We are an offshore service company that builds and maintains its own subsea equipment. Our crews need a work-class remotely operated vehicle for inspection, valve work and recovery jobs. It travels down latched under a top-hat tether management system (TMS), then swims off on a tether. If power fails, the vehicle must stay latched. Crews replace units at sea with hand tools and a deck crane.

The vehicle carries one dexterous manipulator and one that holds on to structures. The pilot needs cameras, lamps, sonar and heading data. Ship and TMS are joined by our 48 mm armoured umbilical, with fibres and separate power circuits. The tether is 28 mm and neutrally buoyant.

Our shop welds and machines. Its mills have three axes, and there is no money for press or die tools. The build should cost no more than €1.5 million.

| Need | Target or limit |
|---|---|
| Volume | 12 systems a year |
| Depth | 3,000 m, sea water |
| Size, latched | 3.9 x 2.3 x 5.4 m high |
| Mass in air | 6,800 kg at most |
| Hanging load | 66 kN under the TMS, 90 kN at the umbilical |
| Supply | 3,000 V, 125 kW; main vehicle motor 110 kW |
| Thrust ahead, sideways and vertical | 6.5 kN each |
| Thruster bearings | 1,000 h at full thrust |
| Vehicle in water | 0 to 100 kg buoyant |
| Tether excursion | 380 m |
| Tether speed and pull | 40 m/min, 1.0 kN |
| Running tether's bend radius | 300 mm at least |
| Manipulator reach | 1.7 m and 1.2 m |
| Manipulator load | 100 kg each, at full reach |

## Design

**What hangs on what**

Two load cases rule the structure: 66 kN between TMS and vehicle, and 90 kN at the umbilical. At 3,000 m the pressure is 1,025 x 9.81 x 3,000 = 30 MPa, so anything that can flood or be filled with oil should be. Dry housings are left for electronics that cannot stand it.

The two frames want different metals. Each kilogram of 450 kg/m³ foam lifts only 1,025/450 - 1 = 1.3 kg, so a steel vehicle would need much more float and threaten the 6,800 kg limit. I weld the vehicle from 6061-T6 box, 100 mm deep with 8 mm walls. The TMS hangs on the wire and needs no float, so S355 steel is cheaper there. It is galvanised inside and out, then painted. No hollow member of either frame is sealed, so all of them flood.

**Getting the tether into the latch's axis**

The tether must run down the centre of the latch from any turn on the drum. A fixed drum is simpler, but even at the full 5.4 m height only about 1,220 mm of tether would lie free between drum and sheave. With the end turns 308 mm off centre, the tether would arrive at atan(308/1,220) = 14° and scrub on the sheave's rim. So the whole drum moves sideways on two 50 mm rails.

The barrel has a 350 mm radius and takes 23 turns in each of seven layers. At a mean radius of 437 mm that is 7 x 23 x 2π x 0.437 = 442 m. A chain from the drum turns a self-reversing screw of 40 mm lead. Sprockets of 21 and 30 teeth make that 40 x 21/30 = 28 mm per drum turn, one tether diameter.

The drum's rated 600 N·m gives 600/0.539 = 1.11 kN on the outer layer, where the pull is weakest. At 20 rpm the innermost layer, the slowest, runs at 46 m/min. A driven sheave sets the speed. A sprung roller presses the tether into its groove: 770 N at 160 mm balances 1,540 N at 80 mm.

**A latch that needs no power to hold**

Springs shut two pawls under a shoulder on the vehicle's bullet, the steel nose on top of its lift column, and cylinders open them. Hydraulic locking would let go with a burst hose. Each pawl carries 33 kN on about 1,000 mm² of contact, 33 MPa. The pawls are stainless. Bronze guides keep them from galling at the top and sides, but underneath they slide on the stainless latch plate, where wear must be watched. With the vehicle hanging in air, friction at 0.15 on two faces is about 5 kN a pawl, against a cylinder pull of 2.5 kN. A wrong command therefore should not drop it. Oil could halve that friction, though, and a wave can unload the pawls, so a pressure switch must cut the current to the latch valves until the TMS is deeper than the waves reach. Opening the latch on deck then takes a hand pump, coupled to the cylinders in place of their hoses, because the idle valves drain those to the tank.

The funnel and the landing ring form one bell mouth of 350 mm radius, and nothing hangs below it. The tether can leave in any direction. Latched, the ring hangs 8 mm above the float; on deck the TMS sinks until it stands there. Four rubber buffers hold the heading by friction. A key would hold it better, but the vehicle would then have to dock at one heading.

Above the latch, each long deck beam takes 22.5 kN at two points 660 mm from its ends. That is 14.9 kN·m, or 142 MPa with a 12 mm wall. An 8 mm wall would see about 184 MPa, less than a factor of two on yield, so only the lifting beams get 12 mm.

**Thrust from one pump**

The arms need oil in any case. Electric thrusters would add seven drives and their housings, so the thrusters get hydraulic motors too. Four level thrusters stand at 45° and three point vertically through open bays and wells in the float. A 23 cc motor at 1,500 rpm takes 34.5 L/min, so the 140 L/min pump runs four at full speed. If more run, they share the flow.

At 2.6 kN each, the level set gives 4 x 2.6 x cos 45° = 7.4 kN and the vertical set 7.8 kN. The ideal power for 2.6 kN through a 300 mm disc in a nozzle is 7.8 kW, and the shaft has 10.7 kW. That asks for 73% efficiency, which is ambitious.

Two 6205 bearings carry each shaft. If one takes all the thrust and no side load, (14/2.8)³ million turns is about 1,400 h. Their middles are only 15 mm apart, so 100 N of side force on the propeller adds about 0.65 kN there and cuts that to just under 1,000 h. The propellers are investment-cast, since milling twisted blades from solid on three axes takes long and 84 a year justify a pattern.

**Float and arms without dear tooling**

Carved foam blocks need hand coating and chip easily. Rotomoulded polyethylene shells, poured full of syntactic foam, bring their own skin. The main float is split into two layers, each 370 mm deep, to fit the moulding oven. Tie rods hold them to the deck. Five lead weights, 133 kg in all, set the trim.

The arm links are laser-cut aluminium plates, welded and then reamed in line. Forgings would need dies. Elbow, wrist pitch and wrist yaw are bought vane actuators, and a 50 mm ram lifts the shoulder. From azimuth axis to fingertips the arm measures 120 + 800 + 430 + 149 + 452 = 1,951 mm, and the grabber 1,345 mm.

With 1 kN in the jaw, 1.0 m from the elbow, and about 0.2 kN·m of its own weight, the elbow needs 1.2 of its 1.5 kN·m. The first wrist joint needs 0.63 of 0.70. The shoulder needs about 2.4 kN·m level, where the ram gives 40.6 kN x 157 mm = 6.4 kN·m. Upright its lever shrinks to 60 mm and it gives 2.4, against 1.2 with the forearm held out.

**Dry housings, leads and hoses**

Each electronics pod is a 200 mm aluminium tube with a 164 mm seal bore. Hoop stress there is 2 x 30.2 x 100²/(100² - 82²) = 184 MPa, against a guaranteed yield of about 240 MPa. A thick chassis leads the heat into the end cap. Junction boxes are oil-filled, with compensators. The drum's slip ring carries power and fibres into the tether. Arm hoses cross each joint near its axis, so they mostly twist.

**Putting it together**

The frames are welded first. Equipment goes onto the vehicle floor from the middle outward, then the arms, float and guard. The thrusters slide in last, under the top frame, so each can come out of a finished vehicle. In the TMS, the latch and sheave go in before the drum carriage is lowered, and the deck is then bolted on twelve M16 screws. The pawls slide in from outside with their springs and cylinders, so they can be changed without opening the TMS.

**Check against the brief**

- Volume, 12 a year: the processes suit it, but the shop's hours must still be worked out; no piece needs a press tool or a hard die. The propellers need a wax mould, and the floats and landing ring need moulds for the oven.
- Depth: to be tested. The pod tube's sum holds, but the drilled end caps need a pressure test.
- Size: met, 3.45 x 2.04 x 4.84 m.
- Mass: met on an estimate of 6,100 kg; to be weighed.
- Hanging load: to be tested. The TMS deck beams hold by the sum above, and its base beams at 16.5 kN x 727 mm = 12 kN·m, 149 MPa, but the rings that carry the load between them were not worked out. In the vehicle, the lift column's four tubes straddle one lower cross member. Alone it would see 33 kN x 575 mm = 19 kN·m, about 236 MPa, too much beside welds. Floor plate and upper deck share this load, and a proof load must show how much. Two cross members, one under each pair of tubes, must replace that one, sized to carry 66 kN alone at the strength left beside welds; they add weight that the float must lift. The rings must be worked out too. The model that follows has none of the changes asked for here, and all of them must be in it before release.
- Supply: to be tested. Full flow is 230 L/min at 207 bar, 79 kW of oil power. With 0.85 assumed for the pumps and 0.92 for the motor that draws about 101 kW, and the TMS and instruments bring it to about 115 kW. That leaves 10 kW for losses in the umbilical and tether, which must be measured. The main motor is 110 kW.
- Thrust: sideways missed as drawn, ahead and vertical to be tested. The 7.4 and 7.8 kN assume equal thrust both ways, but in every move ahead or sideways two of the four level thrusters run backwards and will give less. Going sideways without turning, the aft pair must also throttle to 960/1,260, which leaves 6.48 kN at best; it must move about 300 mm forward to even the levers, and the frame's middle posts must then move clear of its jets. The vertical set pushes 243 mm ahead of the lift point. Kept level by thrust alone it gives 2.6 x (1 + 1,010/870) = 5.6 kN, so its fore pair must move aft unless the righting moment, still to be worked out, is enough.
- Thruster bearings: missed as drawn, about 1,400 h under thrust alone but just under 1,000 h with 100 N of side force. A back-to-back pair of 7205 B angular-contact bearings, of the same size, must replace them: 0.57 x 2.6 + 0.35 x 0.65 = 1.7 kN gives about 6,000 h.
- Buoyancy: to be tested, about 40 kg light expected, less what the new cross members add in water.
- Excursion: met, about 430 m with five turns left on the drum.
- Tether speed and pull: met, 46 m/min and 1.11 kN at the worst layers.
- Running bend: to be tested. Drum, sheave and bell mouth give 350 mm, but a pull along the sheave's axis turns the tether about 8° over a guide roller of 22 mm radius, where only its own stiffness keeps the bend wide. Guide shoes curved to 350 mm, at least 350 x 0.14 = 49 mm long, must replace the rollers. Their room between the sheave's rim and the latched bend stiffener must be checked, and their wear must be tested. The fixed bends are also tight, about 100 mm inside the vehicle and 196 mm in the drum, and need the cable maker's consent.
- Reach: met, 1.95 and 1.34 m.
- Manipulator load: to be tested. Joint torques suffice at full reach only while the load's centre lies within 70 mm of the grip, because the first wrist joint has no more to spare. The ram's pins see 288 MPa at full pressure and need strain-hardened bar.
- Replacement at sea: not shown for every unit. Thrusters and pawls come out singly, but the 420 kg power unit lies under the float and leaves by the stern, behind the Doppler log, a junction box and a camera. A skid to bring it under the crane's hook must be designed.
- Pilot's data: cameras, lamps and sonar met, with three, five and one on the vehicle. Heading is open: it rests on a gyro, whose drift its maker must state.
- Cost: not costed; it must be before release. Plate links, bought actuators, moulded float shells and a steel TMS serve it.

The buffers' grip on the heading also needs a trial in a swell.

design.py (build123d, millimetres) builds the pieces and their assembly, and ends with product, the parts list, where each made piece names the folder of its shop programs. Its other words: bodies: what moves as one, the first standing still; joins: how the copies of a body hold; joints: a tree, each at 0 in the pose drawn; loops: pins that close a linkage; couples: gears, screws, belts and cables; springs: their two ends; cables: drawn only; order: each copy with the way it comes from, and how far; show: about six seconds of the product at work; yearly: how many are made in a year; spec: the ratings, loads, sizes and flows of such a product; drives: what moves each axis; tools: tool points with their payload; balances: it walks, flies, swims or balances. Part 1 of 6:

FILE: design.py
"""Work-class ROV, 110 kW and 3,000 m, latched under its top-hat tether management system (TMS).

x is forward, y to port, z up; the origin lies on the deck under the lift point.
"""
import math
from collections import namedtuple
from functools import cache
from itertools import groupby

from build123d import *


X, Y, Z = Vector(1, 0, 0), Vector(0, 1, 0), Vector(0, 0, 1)
UP = (Align.CENTER, Align.CENTER, Align.MIN)
SIDES = (1, -1)

# ---------------------------------------------------------------- standard sizes
PITCH = {3: 0.5, 5: 0.8, 6: 1, 8: 1.25, 10: 1.5, 12: 1.75, 16: 2, 20: 2.5}  # ISO 261 coarse
CLEAR = {3: 3.4, 5: 5.5, 6: 6.6, 8: 9, 10: 11, 12: 13.5, 16: 17.5, 20: 22}  # ISO 273 medium
CAP_HEAD = {3: (5.5, 2.5), 5: (8.5, 4), 6: (10, 5), 8: (13, 6), 10: (16, 8), 12: (18, 10), 16: (24, 14), 20: (30, 17)}  # ISO 4762: head, key
NUT = {8: (13, 6.8, 9.2), 10: (16, 8.4, 11.4), 12: (18, 10.8, 14.4), 16: (24, 14.8, 19.6), 20: (30, 18, 24)}  # ISO 7040: flats, hexagon, height
WASHER = {10: (10.5, 20, 2), 12: (13, 24, 2.5), 16: (17, 30, 3)}  # ISO 7089
WIDE_WASHER = {8: (8.4, 36, 4), 12: (13, 40, 4), 16: (17, 62, 6)}  # shaft-end washers
EARTH_LUG = (8.4, 16, 1.6)
SUNK_HEAD = 17.92  # ISO 10642 M8
PULL_THREAD = {8: (5, 8), 10: (6, 10), 12: (6, 12)}  # ISO 8735: thread and its depth

# A drilled hole. pitch: tapped, and drawn at the major diameter; blind: its pilot runs on; sink: countersink diameter.
Bore = namedtuple("Bore", "at along d depth pitch blind sink", defaults=(0, False, 0))


def tapped(point, along, d, depth, blind=False, pitch=None):
    return Bore(Vector(point), along, d, depth, pitch or PITCH[d], blind)


def taps(points, d, top, depth=None):
    """Tapped holes down from the face at z = top: through to z = 0, or blind to depth."""
    return [tapped((x, y, top), -Z, d, depth or top, bool(depth)) for x, y in points]


def polar(radius, angle):
    return radius * math.cos(math.radians(angle)), radius * math.sin(math.radians(angle))


def circle_of(count, radius, first=0):
    return [polar(radius, first + 360 * k / count) for k in range(count)]


def corners(x, y):
    return [(x, y), (-x, y), (-x, -y), (x, -y)]


def moved(points, x, y, angle=0):
    c, s = polar(1, angle)
    return [(x + u * c - v * s, y + u * s + v * c) for u, v in points]


def spaced(count, first, last):
    return [first + (last - first) * k / (count - 1) for k in range(count)]


def eased(section, size=0.5):
    """A lathe section, (r, z) anticlockwise, with a lead-in chamfer on each square outer corner. (r, z, R) is reached by an arc."""
    out = []
    for a, b, c in zip(section[-1:] + section[:-1], section, section[1:] + section[:1]):
        u, v = Vector(b[0] - a[0], b[1] - a[1]), Vector(c[0] - b[0], c[1] - b[1])
        square = len(b) == len(c) == 2 and abs(u.dot(v)) < 1e-9 and u.cross(v).Z > 0
        if square and b[0] > 0 and min(u.length, v.length) > 2.5 * size:
            out += [(b[0] + w.X * size, b[1] + w.Y * size) for w in (-u.normalized(), v.normalized())]
        else:
            out.append(b)
    return out


# ---------------------------------------------------------------- vehicle frame
BOX, WALL, INNER_R = 100, 8, 1  # box section of both frames
STERN, BOW, TOP_END = -1325, 1600, 1320  # ends of the rails
INSIDE = 665  # half the clear width between the rails
TOP_RAIL_W = 150
FLOOR_T, DECK_T = 20, 15
FLOOR_Z = BOX + FLOOR_T
DECK_Z = 1150  # the float sits here
FRAME_TOP = DECK_Z - DECK_T
POST_H = FRAME_TOP - 2 * BOX
STERN_X, FRONT_X, MID_X = STERN + BOX / 2, TOP_END - BOX / 2, 190
POST_XS = (STERN_X, -MID_X, FRONT_X)
BOTTOM_MEMBER_XS = (-600, 0, 600, FRONT_X, BOW - BOX / 2)
TOP_MEMBER_XS = (-610, -MID_X, MID_X, FRONT_X)  # the first and the last carry the lift thrusters
FLOOR_HALF, DECK_HALF = 650, 740
FLOOD_HOLE, VENT_UP = 12, 34
ANODE_Z = 420  # up each post
EYE_R, EYE_HOLE, EYE_T, EYE_OUT, EYE_LAP = 32, 30, 12, 35, 40  # for a steadying line, in the stern end of the port top rail

FENDER_H, FENDER_T, RUB_RAIL_T, FENDER_END, FENDER_EDGE = 70, 15, 35, 20, 3
SIDE_FENDER_L, RUB_RAIL_L, STERN_FENDER_L = BOW - STERN - 2 * FENDER_END, 1980, 2 * (INSIDE - FENDER_END)
SIDE_FENDER_HOLES, RUB_RAIL_HOLES, STERN_FENDER_HOLES = (spaced(n, 80, length - 80) for n, length in ((5, SIDE_FENDER_L), (4, RUB_RAIL_L), (3, STERN_FENDER_L)))

COLUMN_D, COLUMN_WALL, COLUMN_HEAD_D, COLUMN_HEAD_T = 60, 8, 330, 20  # lift column
COLUMN_TUBES = corners(90, 90)
TETHER_WAY = 70

# ---------------------------------------------------------------- float
FLOAT_TOP, FLOAT_STERN, FLOAT_HALF = 1890, -1265, 795  # deep enough to float the vehicle with its trim lead
FLOAT_H, FLOAT_LAYERS = FLOAT_TOP - DECK_Z, 2  # each block is two layers, which fit the moulding oven
LAYER_H = FLOAT_H // FLOAT_LAYERS
STERN_RAKE = 25  # in each layer, the stern face slopes out by so much toward the frame
FLOAT_WALL, FLOAT_EDGE, FLOAT_CORNER, FLOAT_GAP = 5, 22, 27, 3
FOAM_DENSITY, FOAM_SHRINK = 0.45e-3, 0.6  # g/mm3 of syntactic foam for 3,000 m; how far it draws off the side walls as it cures
WELL_R, COLUMN_WELL_R = 205, 172
STERN_WELL, FORE_WELLS = (-1010, 0), [(870, s * 450) for s in SIDES]
RECESS_X, RECESS_Y = (715, 915, 1115, 1255), (560, 680, 735)  # stepped recess beside each fore well
BUFFERS = corners(280, 400)  # the four inner tie rods carry the docking buffers
STERN_RODS = [(-1160, s * y) for y in (275, 690) for s in SIDES] + [(x, y) for x, y in BUFFERS if x < 0]
FORE_RODS = [(x, y) for x, y in BUFFERS if x > 0] + [(1190, s * 150) for s in SIDES]
ROD_HOLE, ROD_POCKET, ROD_POCKET_DEPTH = 13, 48, 70
ROD_IN, ROD_OUT = 14, 31  # a tie rod's thread in the deck, and above the floor of its pocket
POUR_VENT_D, POUR_VENT_X, POUR_VENT_DROP = 25, -1220, 50  # high in the stern block's starboard corner
BOW_FLOAT_L, BOW_FLOAT_H, BOW_FLOAT_Y = 316, 350, (120, 690)
BOW_FLOAT_X = TOP_END - FLOAT_GAP + BOW_FLOAT_L / 2  # it butts against the fore block, and so can't turn on its one rod
BOW_ROD_Y = 565
SHELF_Z, SHELF_T, SHELF_HALF = FLOAT_TOP - BOW_FLOAT_H, 15, 680  # bow shelf
SHELF_END = TOP_END + BOW_FLOAT_L + 4
CHEEK_T, CHEEK_YS = 12, (210, 640)
MAST_AT, MAST_D, MAST_WALL, MAST_L, MAST_CAP, MAST_CAP_T = (1130, 635), 50, 5, FLOAT_H - 100, (146, 60), 15  # the flashers' masts stand in the recesses
FLASHER_R, FLASHER_LENS, FLASHER_H = 24, (400, 450), 750  # lens and aerial stand 315 to 665 above the float

# ---------------------------------------------------------------- bow guard
GUARD_T, GUARD_Y = 20, INSIDE + TOP_RAIL_W
GUARD_Z, GUARD_INNER_X, GUARD_OUTER_X = FLOAT_TOP + 100, 1725, 2045
GUARD_D, GUARD_WALL, GUARD_BOW_R = 32, 3, 6000
GUARD_SWEEP, GUARD_KINK, GUARD_KINK_R, GUARD_CLAMP = 6, 22, 130, 56  # half the bowed part; the inner tube's end bends, and the straight before them
GUARD_END_Y = GUARD_Y + 12  # the tubes end inside the side plates, and are left open to flood
RUNG_D, RUNG_WALL, RUNG_YS, RUNG_SHORT = 25, 3, spaced(5, -650, 650), 7
RUNG_L = GUARD_OUTER_X - GUARD_INNER_X - 2 * RUNG_SHORT
GUARD_BOLT_XS = (740, 850, 960)
CRUSH_D, CRUSH_WALL = 25, 5  # sleeves through the top rail, for those bolts
GUARD_HEAD = [(1320, -160), (1600, -60), (1880, -60), (1900, -115), (2035, -115), (2035, 40), (1570, 40), (1250, -80)]  # x, and z from the tubes
GUARD_OUTLINE = [(700, 1045), (1010, 1045), (1010, 1200), *moved(GUARD_HEAD, 0, GUARD_Z), (850, 1150), (700, 1125)]
LAMP_BAR_W, LAMP_BAR_T, LAMP_BAR_X, LAMP_BAR_Z = 70, 10, 1975, GUARD_Z - 85
SONAR_PLATE, SONAR_PLATE_T, SONAR_AT = (115, 210), 10, (1780, 280)

# ---------------------------------------------------------------- thrusters; z runs from the propeller toward the motor
PROP_R, PROP_PITCH, BLADES = 150, 300, 4
BLADE_ROWS = [(20, 22), (50, 16), (85, 12), (120, 9), (156, 7)]  # radius, thickness along the axis
BLADE_ROOT, BLADE_FLARE, BLADE_EDGE = 4, 0.45, 3  # half-width on the axis, its growth with radius, edge land
HUB_R, HUB_Z, HUB_BORE = 33, (-32, 46), 22
KEY_W, KEY_L, KEY_Z, KEY_SEAT, KEY_WAY = 6, 40, 8, 3.5, 2.8  # DIN 6885 6 x 6
NOZZLE_R, NOZZLE_Z, NOZZLE_THROAT = 185, 85, PROP_R + 2
NOZZLE = [(162, -NOZZLE_Z), (168, -NOZZLE_Z), (NOZZLE_R, 10), (NOZZLE_R, NOZZLE_Z), (174, NOZZLE_Z), (NOZZLE_THROAT, 32, 80), (NOZZLE_THROAT, -35)]
HOUSING_R, NOSE_Z, MOTOR_Z, PILOT_R, PILOT_L = 62, 50, 200, 40, 10  # ISO 3019-2 flange 80 B4
BEARING_Z, BEARING_W, BEARING_R, BEARING_BORE = 75, 15, 26, 25  # two 6205
BEARING_END = BEARING_Z + 2 * BEARING_W
SEAL_R, SEAL_W, SLEEVE_R = 23.5, 7, 16  # DIN 3760 32 x 47 x 7
SEAL_Z = NOSE_Z + 6  # the oil presses the seal outward, against a circlip
CIRCLIP_T, CIRCLIP_W, CIRCLIP_R, CIRCLIP_GROOVE = 1.75, 4.4, 24.75, (SEAL_Z - 1.85, SEAL_Z)  # DIN 472 47 x 1.75
HOUSING = eased([(SEAL_R, NOSE_Z), (HUB_R, NOSE_Z), (HOUSING_R, 100), (HOUSING_R, MOTOR_Z), (PILOT_R, MOTOR_Z), (PILOT_R, MOTOR_Z - PILOT_L), (BEARING_R, MOTOR_Z - PILOT_L),
                 (BEARING_R, BEARING_Z), (21.5, BEARING_Z), (21.5, SEAL_Z + SEAL_W), (SEAL_R, SEAL_Z + SEAL_W)])
MOTOR_BOLTS, MOTOR_FLANGE_T, MOTOR_END = circle_of(4, 51.5, 45), 14, 375
HOUSING_HOLES = taps(MOTOR_BOLTS, 8, MOTOR_Z, 19)
SHAFT_TIP, SHAFT_STEP, SHAFT_END, SOCKET_R, SOCKET_DEPTH, SOCKET_KEYED = -58, -28, 186, 10, 38, 30
SHAFT = eased([(0, SHAFT_TIP), (8, SHAFT_TIP), (8, SHAFT_STEP), (HUB_BORE / 2 - 0.015, SHAFT_STEP), (HUB_BORE / 2 - 0.015, HUB_Z[1] + 2), (BEARING_BORE / 2, HUB_Z[1] + 2), (BEARING_BORE / 2, BEARING_END),
               (SLEEVE_R, BEARING_END), (SLEEVE_R, 130), (20, 140), (20, SHAFT_END), (SOCKET_R, SHAFT_END), (SOCKET_R, SHAFT_END - SOCKET_DEPTH), (0, SHAFT_END - SOCKET_DEPTH)])
SLEEVE = eased([(BEARING_BORE / 2 + 0.02, HUB_Z[1]), (SLEEVE_R, HUB_Z[1]), (SLEEVE_R, BEARING_Z), (BEARING_BORE / 2 + 0.02, BEARING_Z)])
SLEEVE_RING_R, SLEEVE_GROOVE = 11, (60, 63)  # O-ring 22 x 2, which keeps the sea from passing under the sleeve
SPACER_END = MOTOR_Z - PILOT_L - 0.2  # the motor seats on its flange, not on the bearings
SPACER = eased([(22.5, BEARING_END), (BEARING_R - 0.05, BEARING_END), (BEARING_R - 0.05, SPACER_END), (22.5, SPACER_END)])
STRUT_T, PYLON_T, PYLON_FILLET, STRUT_FOOT = 8, 15, 25, NOZZLE_R + 12
STRUT_ROOT = [(HOUSING_R, 105), (160, 105), (176, NOZZLE_Z), (NOZZLE_R, NOZZLE_Z), (NOZZLE_R, 20), (STRUT_FOOT, 30)]
LUG, LUG_T, LUG_BOLTS = 120, 20, corners(30, 30)
PYLON_R, PYLON_Z, PYLON_PAD = 270, 400, 50  # the middle of the pylon's bolts
LUG_Z = FRAME_TOP - LUG / 2
LEVEL_THRUSTERS = {"fore port": (420, 540, -45), "fore starboard": (420, -540, 45), "aft port": (-700, 560, -135), "aft starboard": (-700, -560, 135)}  # x, y, heading
UPRIGHT_THRUSTERS = {"stern lift": STERN_WELL, "port lift": FORE_WELLS[0], "starboard lift": FORE_WELLS[1]}
LUG_REACH = FRONT_X - BOX / 2 - FORE_WELLS[0][0] - PYLON_R  # from a lift thruster's bolts to the cross member that its lug butts on
BEAM_OFF, BEAM_MITRE = (PYLON_T + LUG_T) / 2, 45  # a level thruster hangs on a beam under the deck, which runs to the top rail (fore) or a cross member (aft)
THRUSTER_BEAM_L = {"Fore": PYLON_Z + LUG / 2 + (INSIDE - LEVEL_THRUSTERS["fore port"][1]) * math.sqrt(2) + BEAM_OFF,
                   "Aft": PYLON_Z + LUG / 2 + (TOP_MEMBER_XS[0] - BOX / 2 - LEVEL_THRUSTERS["aft port"][0]) * math.sqrt(2) - BEAM_OFF}

# ---------------------------------------------------------------- arms; x runs along each link
ARM_X, ARM_Y = 1360, 360
SLEW_BOLTS, SLEW_FOOT, SLEW_H, SLEW_FLANGE = circle_of(6, 82), 16, 150, circle_of(6, 44)
SLEW_DOWELS, SLEW_DOWEL = circle_of(2, 44, 90), (12, 35)
TURRET_T, TURRET_GAP = 20, 126
SHOULDER_AT = (120, 366)  # x, z on the turret
RAM_REACH, RAM_ANGLE, RAM_LEVER = 160, -62, 560  # the ram's two pins, from the shoulder
RAM_AT = moved([polar(RAM_REACH, RAM_ANGLE)], *SHOULDER_AT)[0]
RAM_L = math.dist(RAM_AT, (SHOULDER_AT[0], SHOULDER_AT[1] + RAM_LEVER))
RAM_R, RAM_ROD_R, RAM_BARREL, RAM_EYE_R = 31, 15, 385, 22
PIN_D, FINGER_PIN_D, BUSH_D, FINGER_BUSH_D = 25, 20, 32, 24
UPPER_L, GRABBER_UPPER_L, UPPER_T, UPPER_GAP, UPPER_R, UPPER_BELLY = 800, 720, 20, 80, 50, 70
WEB_T, UPPER_WEB, FOREARM_WEB = 8, (70, 560), (215, 330)
POCKET_R, POCKET_RIB, POCKET_RIM, POCKET_FLOOR = 8, 12, 14, 8
Rotary = namedtuple("Rotary", "name r length flange foot foot_w bolts foot_bolts screw foot_screw dowels dowel")  # vane actuators; dowel: diameter, length
ELBOW = Rotary("Elbow", 75, 130, 19, 95, 100, circle_of(6, 55), corners(28, 24), 10, 12, circle_of(2, 55, 90), (10, 30))  # vane 80 long, R30 to R60: 2,200 N m at 207 bar, before losses
WRIST = Rotary("Wrist", 52, 100, 15, 62, 70, circle_of(4, 36, 45), corners(22, 22), 8, 8, circle_of(2, 36, 90), (8, 24))  # vane 62 long, R20 to R44: 980 N m
SHIM_T = 1  # on each side of an actuator, chosen for its welded and painted fork
FOREARM_T, FOREARM_L, GRABBER_FOREARM_L, FOREARM_END_R = 15, 430, 140, 45
FORK_T, FORK_L, FORK_R = 12, 75, 48
ROLL_R, ROLL_L, ROLL_BOLTS = 52, 122, circle_of(4, 42)
JAW_FLANGE, JAW_NOSE, JAW_GAP, PALM_T, FINGER_T = 12, (55, 85), 41, 10, 20
PALM_BOLTS = [(s * 20, 70) for s in SIDES]
FINGER_X, FINGER_Z, FINGER_L, FINGER_LEVER, KNOB_R, JAW_SWING = 52, 125, 118, 28, 8, 28
KNOB_AT = polar(FINGER_LEVER, 180 + JAW_SWING / 2)  # from the finger's pin, with the jaw shut
FINGER_DOWEL = (6, 52)
SHOE_HALF, SHOE_LIP, SPOOL_T = 11, 2.5, 16  # a bronze shoe round each knob spreads its 17 kN on the spool, at 32 MPa
ARM_FOLD, WRIST_FOLD, GRABBER_FOLD = 150, 30, 108  # as stowed

# ---------------------------------------------------------------- electronics pods, manifolds and bought units
POD_R, POD_BORE_R, POD_SEAL_R, POD_L = 100, 80, 82, 480
CAP_T, CAP_SPIGOT, CAP_BOLTS = 25, 28, circle_of(4, 91, 45)
POD_RING_R, POD_CORD, POD_GROOVES = 78, 5, [(-12, -5.5), (-23, -16.5)]  # O-ring 156 x 5
POD_TUBE = eased([(POD_SEAL_R + 1.5, 0), (POD_R, 0), (POD_R, POD_L), (POD_SEAL_R + 1.5, POD_L), (POD_SEAL_R, POD_L - 4), (POD_SEAL_R, POD_L - 30), (POD_BORE_R, POD_L - 32), (POD_BORE_R, 32), (POD_SEAL_R, 30), (POD_SEAL_R, 4)])
POD_TUBE_HOLES = [tapped((x, y, z), way, 6, 13, True) for z, way in ((0, Z), (POD_L, -Z)) for x, y in CAP_BOLTS]
POD_CAP = eased([(0, -CAP_SPIGOT), (POD_SEAL_R - 0.05, -CAP_SPIGOT), (POD_SEAL_R - 0.05, 0), (POD_R, 0), (POD_R, CAP_T), (0, CAP_T)], 1)
CAP_HOLES = [Bore(Vector(x, y, CAP_T), -Z, CLEAR[6], CAP_T) for x, y in CAP_BOLTS]
PENETRATORS, POD_EARTH = [(-42, 32), (0, 52), (42, 32), (-42, -42), (0, -54), (42, -42)], (-25, 60)  # four plugs, the fibres and the depth sensor
BLANK_CAP_HOLES = CAP_HOLES + [tapped((0, 0, CAP_T), -Z, 16, CAP_T + CAP_SPIGOT, pitch=1.5)]
CHASSIS_W, CHASSIS_L, CHASSIS_T, CHASSIS_LIP, CHASSIS_Y = 140, 390, 12, 40, -21
CHASSIS_BOLTS = [(x, CHASSIS_Y + 27) for x in spaced(4, -54, 54)]
CONNECTOR_CAP_HOLES = CAP_HOLES + [tapped((x, y, CAP_T), -Z, 16, CAP_T + CAP_SPIGOT, pitch=1.5) for x, y in PENETRATORS] + [tapped((x, y, -CAP_SPIGOT), Z, d, 14, True) for d, points in ((6, CHASSIS_BOLTS), (8, [POD_EARTH])) for x, y in points]
BOARD_W, BOARD_L, BOARD_T, BOARD_HOLES, BOARD_YS, STANDOFF_L = 100, 130, 1.6, corners(45, 60), (150, 310), 12
STANDOFF_SEAT = 4
BOARD_Z = CHASSIS_T - STANDOFF_SEAT + STANDOFF_L
MODULES = {"DC supply": (130, (90, 130, 38)), "Multiplexer": (300, (90, 130, 30))}  # place along the chassis, size
MODULE_BOLTS, WIRE_WAYS = corners(30, 45), ((40, 25), (222, 20))  # the latter: place along the chassis, diameter
SUPPLY_PLUG, BUS_PLUG, VALVE_PLUGS = (-28, 57), (26.5, -58), corners(43, 42)  # on the driver board
SADDLE_T, SADDLE_W, SADDLE_H, SADDLE_EAR, SADDLE_BOLT, SADDLE_GAP, SADDLE_ZS = 20, 290, 120, 60, 125, 1, (70, POD_L - 70)
MANIFOLD_L, MANIFOLD_W, MANIFOLD_H, STATIONS = 280, 100, 150, spaced(4, -97.5, 97.5)
Port = namedtuple("Port", "d pitch depth stud flats bore spot cone cone_l")
MAIN_PORT, SERVICE_PORT = Port(27, 2, 19, 16, 32, 18, 40, 29.4, 3.1), Port(20, 1.5, 14, 11, 24, 12, 30, 21.8, 2.4)  # ISO 6149-1; each cavity's mouth is a main port
SPOT_FACE, SEAL_ANGLE = 1, 15
GALLERY_Z, SERVICE_Z, VALVE_SEAT, COIL_H = {"P": 25, "T": 112}, {1: 55, -1: 82}, MANIFOLD_H - SPOT_FACE, 115
CAVITY_STEPS = [(25, 101), (23, 74), (21, 47), (19, 14)]  # diameter, and the z where it ends: under each port but the last lies a land for the cartridge's seal, 12 long
CAVITY_POINT = 118  # the lead-ins between them have the angle of a drill's point
MANIFOLD_BOLTS = [(65, 35), (-65, -35)]
FOOT_T = 12  # of all bought units
UNIT_FEET = {"Transformer": corners(280, 150), "Reservoir": corners(60, 155), "Valve pack": corners(215, 70), "Compensator": [(0, 88), (0, -88)], "Filter": [(0, 75), (0, -75)],
             "Doppler log": corners(45, 95), "Tether grip": [(0, 58), (0, -58)], "Lamp": [(0, 58), (0, -58)], "Camera": [(0, 58), (0, -58)], "Flasher": [(58, 0), (-58, 0)],
             "Oil tank": corners(230, 110), "Junction box": corners(120, 220), "Sensor box": [(0, 82), (0, -82)], "Large compensator": [(0, 115), (0, -115)]}
UNIT_SCREW = {name: 8 if name in ("Lamp", "Camera", "Sensor box") else 10 for name in UNIT_FEET}
RESERVOIR_AT, TRANSFORMER_AT, FILTER_AT, DOPPLER_AT = (-360, 20), (-800, 430), (225, -170), (-1130, -340)
MID_BOX_AT, FORE_BOX_AT, AFT_BOX_AT, VALVE_PACK_AT = (270, 190), (1255, 0), (-1130, -530), (945, 100)
LARGE_COMPENSATOR_AT, MOTOR_COMPENSATOR_AT, INNER_COMPENSATOR_AT = (505, 515), (480, -530), (560, 320)
COMPENSATOR_R, COMPENSATOR_H = 72, 330  # 2.7 L; depth, cold, warming and trapped air take 7% of the oil that a compensator serves
LARGE_COMPENSATOR_R, LARGE_COMPENSATOR_H = 100, 420  # 6.5 L, for the 50 L in the transformer's box
TRIM_H, TRIM_STACKS = 92, [(-1250, 505, 0, 2), (-1150, 505, 0, 2), (-90, 600, 90, 1)]  # x, y, heading, count: the vehicle then lies level, and about 40 kg light in sea water
FLOOR_EARTHS, TRAY_EARTH = [(-600, 215), (-900, -570)], (520, -300)  # studs for the transformer, the power unit and the TMS junction box
BOW_LAMP_AT, SHELF_LAMP_AT, BOW_CAMERA_AT, STERN_LAMP_AT, STERN_CAMERA_AT = (1490, 570), (1560, 520), (1470, 0), (-1240, 285), (-1250, -190)


def to_both_sides(*units):
    return [(unit, x, s * y, 0) for unit, (x, y) in units for s in SIDES]


FLOOR_UNITS = [("Reservoir", *RESERVOIR_AT, 0), ("Filter", *FILTER_AT, 0), ("Sensor box", *MID_BOX_AT, 0), ("Sensor box", *FORE_BOX_AT, 0),  # from the middle outward, as they go in
               *[("Valve pack", VALVE_PACK_AT[0], s * VALVE_PACK_AT[1], 90 - 90 * s) for s in SIDES],
               *to_both_sides(("Compensator", INNER_COMPENSATOR_AT)), ("Large compensator", *LARGE_COMPENSATOR_AT, 0), ("Compensator", *MOTOR_COMPENSATOR_AT, 0), *to_both_sides(("Lamp", BOW_LAMP_AT)),
               ("Camera", *BOW_CAMERA_AT, 0), ("Transformer", *TRANSFORMER_AT, 0), ("Sensor box", *AFT_BOX_AT, 90), ("Doppler log", *DOPPLER_AT, 90),
               ("Lamp", *STERN_LAMP_AT, 180), ("Camera", *STERN_CAMERA_AT, 180)]
SHELF_UNITS = to_both_sides(("Lamp", SHELF_LAMP_AT))
CARRIED_IN = {"Filter": (520, -Y * 1000), "Doppler log": (520, -X * 500), "Large compensator": (460, Y * 600)}  # how high these are carried in, and from where
POWER_UNIT_AT, POWER_UNIT_FEET, POWER_UNIT_AXIS, MOUNT_D, MOUNT_H, MOUNT_STUD = (-520, -410), corners(300, 175), 205, 50, 40, 28
SUCTION_AT, SUCTION_HEADING = (575, 135), 145  # the mouth of its inlet, from its middle
FLOOR_MANIFOLDS = [(500, 0), (-720, 10)]
FLOOR_POD = (-330, 430)
FLOOR_WINDOWS = [(*DOPPLER_AT, 150, 150), (-90, 430, 200, 300), (*POWER_UNIT_AT, 480, 260), (110, -450, 520, 320), (*TRANSFORMER_AT, 420, 220)]  # x, y, length, width
FORE_BAY_XS, SPINE_HALF = (BOTTOM_MEMBER_XS[2] + BOX / 2, FRONT_X - BOX / 2), 210  # the lift thrusters blow through open bays
STERN_BAY = [(-1215, -195), (-730, -195), (-730, -60), (-850, -60), (-850, 80), (-730, 80), (-730, 235), (-1215, 235)]
DECK_WINDOWS = [(x, s * y, length, width) for x, y, length, width in ((-560, 330, 330, 440), (0, 430, 240, 420), (490, 430, 240, 300)) for s in SIDES] + [(1000, 0, 260, 240)]
PAN_AT, ROTATOR_R, ROTATOR_L, ROTATOR_BOLTS, ROTATOR_FLANGE = (1490, 0), 36, 110, circle_of(4, 47, 45), circle_of(2, 22, 90)
YOKE_W, YOKE_T, YOKE_REACH, YOKE_DROP, YOKE_NOSE, TILT_DROP = 110, 6, 150, 190, 40, 135

# ---------------------------------------------------------------- bullet and latch
BULLET_R, BULLET_NECK, BULLET_BORE_R, BULLET_FLANGE, BULLET_BOLTS = 75, 50, 18, 25, circle_of(4, 93)
BULLET_THREAD, BULLET_RELIEF = (48, 2), (22.5, 4)  # for the bend stiffener
BULLET_CHAMBER = (25, 250)  # radius and depth of the wider bore in its foot
STIFFENER_R, STIFFENER_L = 46, 230
LATCH_Z, LATCH_T, LATCH_HALF = FLOAT_TOP + 310, 40, 205
PAWL_W, PAWL_H, PAWL_L, PAWL_STROKE = 60, 40, 110, 28
PAWL_X, PAWL_SLOPE = BULLET_NECK + 2, PAWL_STROKE - 2
LANDING_GAP, OVER_TRAVEL = 8, 15  # from where the vehicle hangs on the pawls: how far the TMS sinks until it stands on the float, and how far the bullet's groove would let it
BULLET_GROOVE, BULLET_LEAD = (LATCH_Z + LATCH_T - FLOAT_TOP - OVER_TRAVEL, LATCH_Z + LATCH_T + PAWL_H - FLOAT_TOP), 4  # both its edges are chamfered by twice the play in the latch plate
BULLET_CONE = BULLET_GROOVE[1] + 30
BULLET_NOSE = BULLET_CONE + 35
BULLET_H = BULLET_NOSE + 28
BULLET = eased([(BULLET_CHAMBER[0], 0), (112, 0), (112, BULLET_FLANGE), (BULLET_R, BULLET_FLANGE), (BULLET_R, BULLET_CONE), (BULLET_NECK, BULLET_NOSE), (BULLET_THREAD[0] / 2, BULLET_NOSE),
                (BULLET_THREAD[0] / 2, BULLET_H), (BULLET_BORE_R, BULLET_H), (BULLET_BORE_R, BULLET_CHAMBER[1])], 1) + [BULLET_CHAMBER]
BULLET_HOLES = [Bore(Vector(x, y, 0), Z, CLEAR[20], BULLET_FLANGE) for x, y in BULLET_BOLTS]
SPRING_D, SPRING_WIRE, SPRING_L, SPRING_FREE, SPRING_COILS = 38, 5, 120, 144, 11  # 330 N shut, 710 N open
GUIDE_X, GUIDE_W, GUIDE_H, GUIDE_PLAY = 82, 116, 60, 0.3
GUIDE_END = PAWL_X + PAWL_L + SPRING_L
GUIDE_BOLTS = [(x, s * 44) for x in (105, 240) for s in SIDES]
LATCH_RAM_BOLTS = [(s * 44, 0) for s in SIDES]
GUIDE_HOLES = [Bore(Vector(x, y, 0), Z, CLEAR[12], GUIDE_H) for x, y in GUIDE_BOLTS]
GUIDE_REAR_HOLES = [tapped((GUIDE_END, y, PAWL_H / 2), -X, 8, 16, True) for y, _ in LATCH_RAM_BOLTS]
PAWL_HOLES = [tapped((PAWL_L, 0, PAWL_H / 2), -X, 12, 24, True)]
BELL_R, BELL_LEAN = 350, 10  # funnel and landing ring make one bell mouth: the tether runs round the drum's radius, from its lean toward the sheave until it is level
FUNNEL_THROAT, FUNNEL_LEAD, FUNNEL_WALL, FUNNEL_R, FUNNEL_RIM = BULLET_R + 0.5, (4, 7), 16, 144, 24  # the throat's lead-out begins outside the latch plate's bore
BELL_MOUTH = FUNNEL_THROAT + polar(BELL_R, BELL_LEAN)[0]
LANDING_Z, LANDING_T, LANDING_BORE_R, LANDING_FLAT, LANDING_R, LANDING_EDGE = FLOAT_TOP + LANDING_GAP, 160, FUNNEL_R + 2, 510, 590, 150  # on deck the TMS stands on its flat, with 0.1 MPa
LANDING_WALL, LANDING_CORNER = 10, 15
LANDING_GRIP, LANDING_POCKET = 120, 26  # its screws' heads lie deep in it, clear of the tether
BUFFER_D, BUFFER_Z = 40, FLOAT_TOP - ROD_POCKET_DEPTH + WIDE_WASHER[12][2] + NUT[12][2]  # latching squeezes each buffer from 70 to 60: 1.6 kN in all, whose friction holds the heading

# ---------------------------------------------------------------- TMS frame, in its own heading
TMS_HEADING = -18
RING_R, BASE_Z = 950, LATCH_Z + 120  # to the middle of the ring's section; its underside
TMS_TOP = BASE_Z + 2075
RING_IN = RING_R - BOX / 2
BASE_TOP, BEAM_Z = BASE_Z + BOX, TMS_TOP - BOX / 2
LEG_D, LEG_WALL, LEG_ANGLES = 90, 8, range(30, 360, 60)
GUSSET, GUSSET_T = 120, 10  # on both sides of each leg's foot
PAD_T, PAD_EAR_R, PAD_BOLT_Y = 20, 21, 72
PAD_BOLTS = [(0, s * PAD_BOLT_Y) for s in SIDES]
LEG_H = TMS_TOP - BOX - 2 * PAD_T - BASE_TOP
LONG_BEAM_Y, LIFT_BEAM_X, BASE_BEAM_X = 440, 125, 150
LIFT_WALL = 12  # of the long beams and lift beams, which carry the whole stack
BAY_HALF = LONG_BEAM_Y - BOX / 2
HATCH_BAR, HATCH_BAR_XS, HATCH_BAR_DROP = 30, (395, 640), 9
MESH_T, MESH_DROP, MESH_PITCH, MESH_STRAND, MESH_RIM = 2, 12, (34, 60), 3.5, 5
MESH_CAP_AT, MESH_CAP_D, MESH_CAP_T = (770, 310), 90, 10
RING_FENDER_T, RING_FENDER_ARC, RING_FENDER_HOLES = 20, 49, (-21, 0, 21)
HANGER_D, HANGERS = 60, corners(BASE_BEAM_X, 160)
DOCK_R, DOCK_SECTION, DOCK_STUB_WALL, DOCK_RIB_Y, DOCK_RIB_T = 540, (60, 40), 6, 260, 12  # the steel ring behind the landing ring, on four stubs and four ribs
DOCK_Z = LANDING_Z + LANDING_T
DOCK_STUBS = corners(BASE_BEAM_X, math.sqrt(DOCK_R**2 - BASE_BEAM_X**2))
LANDING_BOLTS = circle_of(6, DOCK_R, 30)  # clear of that ring's butt seam
TRAY_T, TRAY_X, TRAY_HALF, TRAY_R = 12, 130, 400, 935  # the two equipment trays
FORE_TRAY_UNITS, AFT_TRAY_UNITS = [("Oil tank", 590, 250, 0)], [("Junction box", 690, 0, 0)]
TRAY_MANIFOLD, TRAY_POD = (600, -170), (330, -POD_L / 2)
BEAM_UNIT_Y, SENSOR_BOX_Y, BEAM_COMPENSATOR_Y, BEAM_ANODE_YS = 640, -740, 690, (-380, 380)
PUMP_MOTOR_FEET, TANK_H = corners(90, 105), 210
LIFT_LUG_T, LIFT_LUG_H, LIFT_BOLT_ZS = 25, 125, (35, 90)
LIFT_FORK = LIFT_BEAM_X - BOX / 2 - LIFT_LUG_T  # half the room between the lugs
TANG_R = LIFT_FORK - SHIM_T  # the tang drops in with 2 of play; shims, chosen for the welded and coated lugs, then fill that
UMBILICAL_D, UMBILICAL_L, CORE_D, CORE_Z, DOME_R = 48, 3200, 28, 172, 135
SOCKET_Z, DOME_Z, SOCKET_H, SOCKET_PILOT = 245, 265, 440, 6  # the socket's underside, the rim of its dome, and its top
CHAMBER_R, CHAMBER_FLOOR, SOCKET_BOLTS = 70, 152, circle_of(8, 100, 22.5)  # the base, in which the cores turn to the side
WAIST = (118, 205, 235)  # radius and heights of the groove under the dome
NECK_R, CONE_R, CONE_Z, RESIN_Z = UMBILICAL_D / 2 + 1, 48, (SOCKET_Z - SOCKET_PILOT, 394), 260  # 90 kN bears on the cone with 21 MPa
TERMINATION = eased([(CONE_R, CONE_Z[0]), (CHAMBER_R - 0.05, CONE_Z[0]), (CHAMBER_R - 0.05, SOCKET_Z), (DOME_R, SOCKET_Z), (DOME_R, DOME_Z), (52, 385, 220), (38, SOCKET_H), (NECK_R + 5, SOCKET_H),
                     (NECK_R, SOCKET_H - 20, 45), (NECK_R, CONE_Z[1])], 1)
TERMINATION_BASE = eased([(0, 0), (TANG_R, 0), (TANG_R, LIFT_LUG_H), (DOME_R, LIFT_LUG_H), (DOME_R, SOCKET_Z), (CHAMBER_R, SOCKET_Z), (CHAMBER_R, CHAMBER_FLOOR), (0, CHAMBER_FLOOR)], 1)
BEACON_D, BEACON_L, BEACON_Z, BEACON_OFF, BAND_ZS = 80, 900, BASE_TOP + 350, 100, (BASE_TOP + 470, BASE_TOP + 1100)
THIMBLE_AT, THIMBLE_SIZE, THIMBLE_WALL, THIMBLE_H = (-620, 50), (280, 165), 30, 70

# ---------------------------------------------------------------- tether drum, shuttle and drive sheave
TETHER_D, TURNS, BARREL_R, BARREL_T, PACK_R, FLANGE_R, FLANGE_T = 28, 23, 350, 8, 525, 595, 10  # seven layers hold 440 m, and the flanges stand 2.5 diameters above them
DRUM_W, DRUM_Z = TURNS * TETHER_D, TMS_TOP - 710
ENTRY_W, ENTRY_ARC = 32, 24  # the slot through which the tether's inner end dives into the barrel
ENTRY_Z = (ENTRY_W - DRUM_W) / 2  # it lies against the aft flange, so that the first layer is whole and the seventh ends at the fore one
SHUTTLE = DRUM_W - TETHER_D  # stroke
SIDE_X, SIDE_T = 365, 15  # carriage sides, from the drum's middle
JOURNAL_R, COLLAR_R, STUB_SPIGOT_R = 25, 55, 40
STUB_Z = (DRUM_W / 2, DRUM_W / 2 + FLANGE_T, SIDE_X - 8)
Housing = namedtuple("Housing", "bore size r length bolts screw")
DRUM_BEARING = Housing(2 * JOURNAL_R, (143, 143), 55, 55, corners(55.5, 55.5), 12)  # UCF 210
SCREW_BEARING = Housing(25, (130, 68), 33, 36, [(49.5, 0), (-49.5, 0)], 12)  # UCFL 205
BEARING_FACE = SIDE_X + SIDE_T
CHAIN_FACE, SPROCKET_L = BEARING_FACE + DRUM_BEARING.length, 32
Sprocket = namedtuple("Sprocket", "teeth pitch bore key hub")
DRUM_WHEEL, DRUM_PINION = Sprocket(57, 19.05, 2 * JOURNAL_R, 14, 64), Sprocket(15, 19.05, 25, 8, 64)  # ISO 606 12B
WIND_PINION, WIND_WHEEL = Sprocket(21, 12.7, 2 * JOURNAL_R, 14, SPROCKET_L), Sprocket(30, 12.7, 25, 8, SPROCKET_L)  # ISO 606 08B
SCREW_LEAD = TETHER_D * WIND_WHEEL.teeth / WIND_PINION.teeth
STUB_ROOT = [(STUB_SPIGOT_R, STUB_Z[0]), (STUB_SPIGOT_R, STUB_Z[1]), (COLLAR_R, STUB_Z[1]), (COLLAR_R, STUB_Z[2]), (JOURNAL_R - 0.01, STUB_Z[2])]
DRIVE_STUB_END, RING_STUB_END, CORE_WAY_R, RING_THREAD_L = CHAIN_FACE + WIND_PINION.hub + DRUM_WHEEL.hub - 1, CHAIN_FACE + 10, 17, 26
DRIVE_STUB = eased([(0, STUB_Z[0]), *STUB_ROOT, (JOURNAL_R - 0.01, DRIVE_STUB_END), (0, DRIVE_STUB_END)], 1)
RING_STUB = eased([(CORE_WAY_R, STUB_Z[0]), *STUB_ROOT, (JOURNAL_R - 0.01, RING_STUB_END), (CORE_WAY_R + 1.5, RING_STUB_END), (CORE_WAY_R, RING_STUB_END - 1.5)])
DRIVE_STUB_HOLES = taps([(0, 0)], 16, DRIVE_STUB_END, 34)
STUB_KEY, SCREW_KEY = (14, 9, 90, 5.5), (8, 7, 25, 4)  # DIN 6885: width, height, length, seat
DRUM_MOTOR_AT, SCREW_AT, TORQUE_PIN_AT = (330, -609), (130, -637), (0, -105)  # y, z from the drum's axis, for chains of 110 and 128 links
GEARMOTOR_BOLTS, SLIP_RING_L, TORQUE_ARM = circle_of(4, 75, 45), 150, (20, 32)
RAIL_AT, RAIL_D, RAIL_HALF = (475, -450), 50, 765
GUIDE_TUBE_D, GUIDE_TUBE_WALL, GUIDE_TUBE_OUT, GUIDE_BUSH_L = 80, 8, 12, 70
GUIDE_BORE_R, BUSH_SCREW_Z = GUIDE_TUBE_D / 2 - GUIDE_TUBE_WALL, 22  # each bush slips into the tube's raw bore, and a screw through the wall keeps it in
GUIDE_BUSH = eased([(RAIL_D / 2 + 0.15, 0), (GUIDE_BORE_R - 0.15, 0), (GUIDE_BORE_R - 0.15, GUIDE_BUSH_L), (GUIDE_TUBE_D / 2, GUIDE_BUSH_L), (GUIDE_TUBE_D / 2, GUIDE_BUSH_L + 8), (RAIL_D / 2 + 0.15, GUIDE_BUSH_L + 8)], 1)
SUPPORT_X, SUPPORT_H, SUPPORT_BOLTS, RAIL_SHELF_T = 745, 70, [(0, 60), (0, -60)], 20
SHEAVE_R, SHEAVE_RIM, SHEAVE_Z, SHEAVE_CHEEK_T, LINER_T, LINER_IN, LINER_RIM = 350, 372, BASE_Z + 455, 8, 15, 300, 360
GROOVE_R = TETHER_D / 2 + 0.5
SHEAVE_Y = -SHEAVE_R - TETHER_D / 2
LINER_BOLTS, HUB_BOLTS, SHEAVE_BORE, SHEAVE_KEY, SHEAVE_KEY_WAY = circle_of(6, 322), circle_of(4, 48, 45), 32, 10, 3.3
SHEAVE_HUB = eased([(SHEAVE_BORE / 2, -25), (32, -25), (32, -LINER_T), (62, -LINER_T), (62, LINER_T), (32, LINER_T), (32, 35), (SHEAVE_BORE / 2, 35)])
SHEAVE_HUB_HOLES = [Bore(Vector(x, y, LINER_T), -Z, CLEAR[10], 2 * LINER_T) for x, y in HUB_BOLTS]
BRACKET_T, SHEAVE_MOTOR_BOLTS = 15, circle_of(4, 70, 45)
BRACKET_X = BASE_BEAM_X - BOX / 2 - BRACKET_T
ROLLER_R, ROLLER_HALF, ROLLER_PIN_R, ROLLER_ANGLE = 40, 14, 10, 20
ROLLER_SQUEEZE = 3
ROLLER_AT = moved([polar(SHEAVE_R + TETHER_D + ROLLER_R - ROLLER_SQUEEZE, ROLLER_ANGLE)], SHEAVE_Y, SHEAVE_Z)[0]
LEVER_W, LEVER_T, LEVER_X, LEVER_UP, LEVER_DOWN = 50, 45, 37, 80, 160  # the roller's arm: section, near face, and from its pivot to roller and spring
LEVER_AT, LEVER_STOP, LEVER_STOP_D = (ROLLER_AT[0], ROLLER_AT[1] - LEVER_UP), 60, 16  # a screw in a wider hole lets the roller move 4 either way
PINCH_D, PINCH_WIRE, PINCH_L, PINCH_FREE, PINCH_COILS = 40, 6, 120, 152, 12  # its spring: 770 N
PINCH_AT, SEAT_T, SEAT_H = (LEVER_X + LEVER_T / 2, LEVER_AT[0] - LEVER_W / 2 - PINCH_L, LEVER_AT[1] - LEVER_DOWN), 25, 60  # the middle of the spring's fixed end
ROLLER_PIN = eased([(0, -ROLLER_HALF - 0.5), (ROLLER_PIN_R, -ROLLER_HALF - 0.5), (ROLLER_PIN_R, ROLLER_HALF + 0.5), (20, ROLLER_HALF + 0.5), (20, LEVER_X), (0, LEVER_X)])
ROLLER_PIN_HOLES = [tapped((0, 0, -ROLLER_HALF - 0.5), Z, 8, 19, True), *taps([(0, 0)], 12, LEVER_X, 23)]
FAIRLEAD_R, FAIRLEAD_Y, FAIRLEAD_Z, FAIRLEAD_PLATE = 22, 38, SHEAVE_Z - 175, (50, 20)  # two rollers under the sheave keep the tether in its plane; their bracket's face and section
FAIRLEAD_XS = [s * (FAIRLEAD_R + LINER_T) for s in SIDES]
Shoulder = namedtuple("Shoulder", "d length thread thread_l head head_h key")  # ISO 7379
FOLLOWER_SCREW, FAIRLEAD_SCREW = Shoulder(12, 20, 10, 16, 18, 9, 6), Shoulder(16, 60, 12, 18, 24, 11, 8)
FAIRLEAD_L, FAIRLEAD_BORE_R = FAIRLEAD_SCREW.length - 0.6, FAIRLEAD_SCREW.d / 2 + 0.1  # acetal swells in the sea
FAIRLEAD = eased([(FAIRLEAD_BORE_R, 0), (FAIRLEAD_R, 0), (FAIRLEAD_R, FAIRLEAD_L), (FAIRLEAD_BORE_R, FAIRLEAD_L)], 1)
TENSIONER_R, TENSIONER_L, TENSIONER_THROW = 35, 120, 12
ANCHOR_W, ANCHOR_T, ANCHOR_Z, DRUM_WINDOW_R = 240, 15, -85, 215  # the plate in the barrel that takes the tether's grip, in line with a window of each flange
DRUM_BOX_R, DRUM_BOX_L, DRUM_BOX_RIM, DRUM_BOX_BOLTS = 100, 190, 125, circle_of(4, 114, 45)  # the turning junction box hangs in that window of the fore flange, with its lid outside
DRUM_BOX_GLAND, DRUM_BOX_SOCKET, DRUM_BOX_PORT, PIGTAIL_D = 25, (-65, 0), (0, 75), 20  # on its inner end: the tether's gland, the socket for the slip ring's pigtail, and the oil port
FOLLOWER_BOLTS = [(s * 20, -75) for s in SIDES]  # x, z from the screw's axis
FOLLOWER_TAB, FOLLOWER_RISE = (20, 34), 5  # its tab floats on two shoulder screws: 5 up and down, and 3 to each side
FOLLOWER_POST_Y = SCREW_AT[0] + (sum(FOLLOWER_TAB) - FOLLOWER_SCREW.length) / 2


# ================================================================ sketches and features that several pieces share
def box_section(width=BOX, wall=WALL):
    with BuildSketch() as section:
        RectangleRounded(width, BOX, wall + INNER_R)
        RectangleRounded(width - 2 * wall, BOX - 2 * wall, INNER_R, mode=Mode.SUBTRACT)
    return section.sketch


def tube_section(d, wall):
    with BuildSketch() as section:
        Circle(d / 2)
        Circle(d / 2 - wall, mode=Mode.SUBTRACT)
    return section.sketch


def lathe_section(points):
    with BuildSketch(Plane.XZ) as section:
        with BuildLine():
            for a, b in zip(points, points[1:] + points[:1]):
                RadiusArc(a[:2], b[:2], -b[2]) if len(b) == 3 else Line(a[:2], b)
        make_face()
    return section.sketch


def outline(points, radius=0, mode=Mode.ADD):
    """Adds a polygon with rounded corners to the open sketch."""
    with BuildSketch() as shape:
        with BuildLine():
            Polyline(*points, close=True)
        make_face()
        if radius:
            fillet(shape.vertices(), radius)
    add(shape.sketch, mode=mode)


def holes(points, d):
    """Cuts round holes in the open sketch."""
    with Locations(*points):
        Circle(d / 2, mode=Mode.SUBTRACT)


def windows(places, radius=30):
    """Cuts rounded windows (x, y, length, width) in the open sketch."""
    for x, y, length, width in places:
        with Locations((x, y)):
            RectangleRounded(length, width, radius, mode=Mode.SUBTRACT)


def drill(bores):
    """Drills, taps and countersinks the open part."""
    for size, alike in groupby(bores, lambda bore: bore[2:]):
        d, depth, pitch, blind, sink = size
        with Locations(*[Plane(bore.at, z_dir=bore.along) for bore in alike]):
            Cylinder(d / 2, depth, align=UP, mode=Mode.SUBTRACT)
            if blind and pitch:
                Cylinder((d - pitch) / 2, depth + 2 * pitch, align=UP, mode=Mode.SUBTRACT)
            if sink:
                Cone(sink / 2, 0, sink / 2, align=UP, mode=Mode.SUBTRACT)


def disc(radius, z0, z1, centre=(0, 0), mode=Mode.ADD):
    """A cylinder along z in the open part."""
    with Locations((*centre, z0)):
        Cylinder(radius, z1 - z0, align=UP, mode=mode)


def barrel(radius, start, along, length, mode=Mode.ADD):
    """A cylinder in any direction in the open part."""
    with Locations(Plane(start, z_dir=along)):
        Cylinder(radius, length, align=UP, mode=mode)


def block(xs, ys, zs, mode=Mode.ADD):
    with Locations((min(xs), min(ys), min(zs))):
        Box(abs(xs[1] - xs[0]), abs(ys[1] - ys[0]), abs(zs[1] - zs[0]), align=(Align.MIN,) * 3, mode=mode)


def both(size):
    return -size, size


def groove(radius, z0, z1):
    """Turns a groove down to radius in the open part."""
    revolve(lathe_section([(radius, z0), (radius + 100, z0), (radius + 100, z1), (radius, z1)]), Axis.Z, mode=Mode.SUBTRACT)


def keyseat(width, length, z, floor):
    """Mills a round-ended keyseat into the +x side of the open part."""
    with BuildSketch(Plane.YZ.offset(floor)) as seat:
        with Locations((0, z)):
            SlotOverall(length, width, rotation=90)
    extrude(seat.sketch, width, mode=Mode.SUBTRACT)


def sawn(section, length, bores=()):
    """A length of stock along z."""
    with BuildPart() as piece:
        extrude(section, length)
        drill(bores)
    return piece.part


def turned(section, bores=()):
    with BuildPart() as piece:
        revolve(lathe_section(section), Axis.Z)
        drill(bores)
    return piece.part


def foot_taps(units, thickness):
    """The tapped holes for bought units (name, x, y, heading) in a plate."""
    return [bore for name, x, y, heading in units for bore in taps(moved(UNIT_FEET[name], x, y, heading), UNIT_SCREW[name], thickness)]


def flood_holes(length, side=1):
    return [Bore(Vector(0, side * BOX / 2, z), -side * Y, FLOOD_HOLE, WALL) for z in (60, length - 60)]

def member_holes(under):
    """A level member floods from below, where y has the sign of under, and vents high on its -x side."""
    return flood_holes(2 * INSIDE, under) + [Bore(Vector(-BOX / 2, -under * VENT_UP, z), X, FLOOD_HOLE, WALL) for z in (150, 2 * INSIDE - 150)]


def side_taps(places, half=BOX / 2):
    return [tapped((half, 0, z), -X, 8, WALL) for z in places]


# ================================================================ vehicle frame: welded 6061 box, free-flooding
BOTTOM_RAIL_HOLES = side_taps([FENDER_END + z for z in SIDE_FENDER_HOLES])
TOP_RAIL_HOLES = side_taps([FENDER_END + z for z in RUB_RAIL_HOLES], TOP_RAIL_W / 2) + [Bore(Vector(s * TOP_RAIL_W / 2, 0, x - STERN), -s * X, CRUSH_D, WALL) for x in GUARD_BOLT_XS for s in SIDES]
CROSS_MEMBER_HOLES = member_holes(1)
STERN_MEMBER_HOLES = side_taps([FENDER_END + z for z in STERN_FENDER_HOLES]) + member_holes(-1)
POST_HOLES = side_taps([ANODE_Z]) + flood_holes(POST_H)
COLUMN_L = FLOAT_TOP - COLUMN_HEAD_T - FLOOR_Z
COLUMN_HOLES = [Bore(Vector(COLUMN_D / 2, 0, z), -X, 8, 1.5 * COLUMN_WALL) for z in (60, COLUMN_L - 60)]


def make_bottom_rail():
    return sawn(box_section(), BOW - STERN, BOTTOM_RAIL_HOLES)


def make_top_rail():
    return sawn(box_section(TOP_RAIL_W), TOP_END - STERN, TOP_RAIL_HOLES)


def make_crush_sleeve():
    return sawn(tube_section(CRUSH_D, CRUSH_WALL), TOP_RAIL_W)


def make_cross_member():
    return sawn(box_section(), 2 * INSIDE, CROSS_MEMBER_HOLES)


def make_stern_member():
    return sawn(box_section(), 2 * INSIDE, STERN_MEMBER_HOLES)


def make_post():
    return sawn(box_section(), POST_H, POST_HOLES)


def make_column_tube():
    return sawn(tube_section(COLUMN_D, COLUMN_WALL), COLUMN_L, COLUMN_HOLES)


def make_column_head():
    with BuildPart() as head:
        with BuildSketch():
            Circle(COLUMN_HEAD_D / 2)
            holes([(0, 0)], TETHER_WAY)
            holes(BULLET_BOLTS, CLEAR[20])
        extrude(amount=COLUMN_HEAD_T)
    return head.part


def saddle_bolts(x, y, heading):
    return moved([(z, s * SADDLE_BOLT) for z in SADDLE_ZS for s in SIDES], x, y, heading)


FLOOR_HOLES = (foot_taps(FLOOR_UNITS, FLOOR_T) + taps(FLOOR_EARTHS, 8, FLOOR_T) + taps(saddle_bolts(*FLOOR_POD, 0) + [stack[:2] for stack in TRIM_STACKS], 10, FLOOR_T)
               + taps([p for s in SIDES for p in moved(SLEW_BOLTS, ARM_X, s * ARM_Y)] + [p for m in FLOOR_MANIFOLDS for p in moved(MANIFOLD_BOLTS, *m)] + moved(POWER_UNIT_FEET, *POWER_UNIT_AT), 12, FLOOR_T))


def make_floor():
    aft, fore = FORE_BAY_XS
    side = [(STERN + 20, FLOOR_HALF), (aft, FLOOR_HALF), (aft, SPINE_HALF), (fore, SPINE_HALF), (fore, FLOOR_HALF), (BOW - 20, FLOOR_HALF)]
    with BuildPart() as floor:
        with BuildSketch():
            outline([(x, -y) for x, y in side] + side[::-1], 30)
            outline(STERN_BAY, 30, Mode.SUBTRACT)
            windows(FLOOR_WINDOWS)
        extrude(amount=FLOOR_T)
        drill(FLOOR_HOLES)
    return floor.part


DECK_HOLES = taps(STERN_RODS + FORE_RODS, 12, DECK_T) + taps(UNIT_FEET["Tether grip"], 10, DECK_T)


def make_float_deck():
    with BuildPart() as deck:
        with BuildSketch():
            stern = FLOAT_STERN - FLOAT_LAYERS * STERN_RAKE
            outline([(stern, -DECK_HALF), (TOP_END - 20, -DECK_HALF), (TOP_END - 20, DECK_HALF), (stern, DECK_HALF)], 30)
            holes([STERN_WELL, *FORE_WELLS], 2 * WELL_R)
            holes(COLUMN_TUBES, COLUMN_D + 0.4)
            holes([(0, 0)], TETHER_WAY)
            windows(DECK_WINDOWS, 60)
        extrude(amount=DECK_T)
        drill(DECK_HOLES)
    return deck.part


def make_thruster_lug():
    """Of a lift thruster; y runs down. It is welded to the deck, and to the side and underside of a cross member, which takes the thrust's moment."""
    half, under = LUG / 2, BOX - LUG / 2
    with BuildPart() as lug:
        with BuildSketch():
            outline([(-half, -half), (LUG_REACH, -half), (LUG_REACH, under), (LUG_REACH + 90, under), (LUG_REACH + 90, under + 10), (LUG_REACH + 30, half), (-half, half)])
            holes(LUG_BOLTS, CLEAR[12])
        extrude(amount=LUG_T)
    return lug.part


THRUSTER_BEAM_HOLES = [Bore(Vector(LUG_T / 2, y, LUG / 2 + z), -X, CLEAR[12], LUG_T) for y, z in LUG_BOLTS]


def thruster_beam(length):
    """Flat bar on edge, along z, mitred at its far end; full thrust bends it with 18 MPa."""
    slant = LUG_T / 2 * math.tan(math.radians(BEAM_MITRE))
    with BuildPart() as beam:
        with BuildSketch(Plane.XZ):
            outline([(-LUG_T / 2, 0), (LUG_T / 2, 0), (LUG_T / 2, length + slant), (-LUG_T / 2, length - slant)])
        extrude(amount=LUG / 2, both=True)
        drill(THRUSTER_BEAM_HOLES)
    return beam.part


def make_fore_thruster_beam():
    return thruster_beam(THRUSTER_BEAM_L["Fore"])


def make_aft_thruster_beam():
    return thruster_beam(THRUSTER_BEAM_L["Aft"])


def make_stern_eye():
    with BuildPart() as eye:
        with BuildSketch():
            add(link_outline(EYE_R, [(EYE_OUT + EYE_LAP, EYE_R)]))
            holes([(0, 0)], EYE_HOLE)
        extrude(amount=EYE_T, dir=Z)
    return eye.part


MAST_HOLES = [Bore(Vector(-MAST_D / 2, 0, z), X, 8, 1.5 * MAST_WALL) for z in (25, MAST_L - 25)]
MAST_CAP_HOLES = taps(UNIT_FEET["Flasher"], UNIT_SCREW["Flasher"], MAST_CAP_T)


def make_flasher_mast():
    return sawn(tube_section(MAST_D, MAST_WALL), MAST_L, MAST_HOLES)


def make_mast_cap():
    with BuildPart() as cap:
        with BuildSketch():
            RectangleRounded(*MAST_CAP, 15)
        extrude(amount=MAST_CAP_T)
        drill(MAST_CAP_HOLES)
    return cap.part


def make_bow_cheek():
    under = SHELF_Z - SHELF_T
    with BuildPart() as cheek:
        with BuildSketch():
            outline([(TOP_END, FRAME_TOP - BOX), (TOP_END + 50, FRAME_TOP - BOX), (TOP_END + 110, under - 150), (SHELF_END - 20, under - 35), (SHELF_END - 20, under), (TOP_END, under)])
            holes([(TOP_END + 70, under - 70)], 70)
        extrude(amount=CHEEK_T)
    return cheek.part


SHELF_HOLES = taps([(BOW_FLOAT_X, s * BOW_ROD_Y) for s in SIDES], 12, SHELF_T) + foot_taps(SHELF_UNITS, SHELF_T) + taps(moved(ROTATOR_BOLTS, *PAN_AT), 6, SHELF_T)


def make_bow_shelf():
    with BuildPart() as shelf:
        with BuildSketch():
            outline([(TOP_END, -SHELF_HALF), (SHELF_END, -SHELF_HALF), (SHELF_END, SHELF_HALF), (TOP_END, SHELF_HALF)], 20)
        extrude(amount=SHELF_T)
        drill(SHELF_HOLES)
    return shelf.part


def fender_holes(thickness, places):
    return [Bore(Vector(thickness / 2, 0, z), -X, CLEAR[8], thickness, sink=SUNK_HEAD) for z in places]
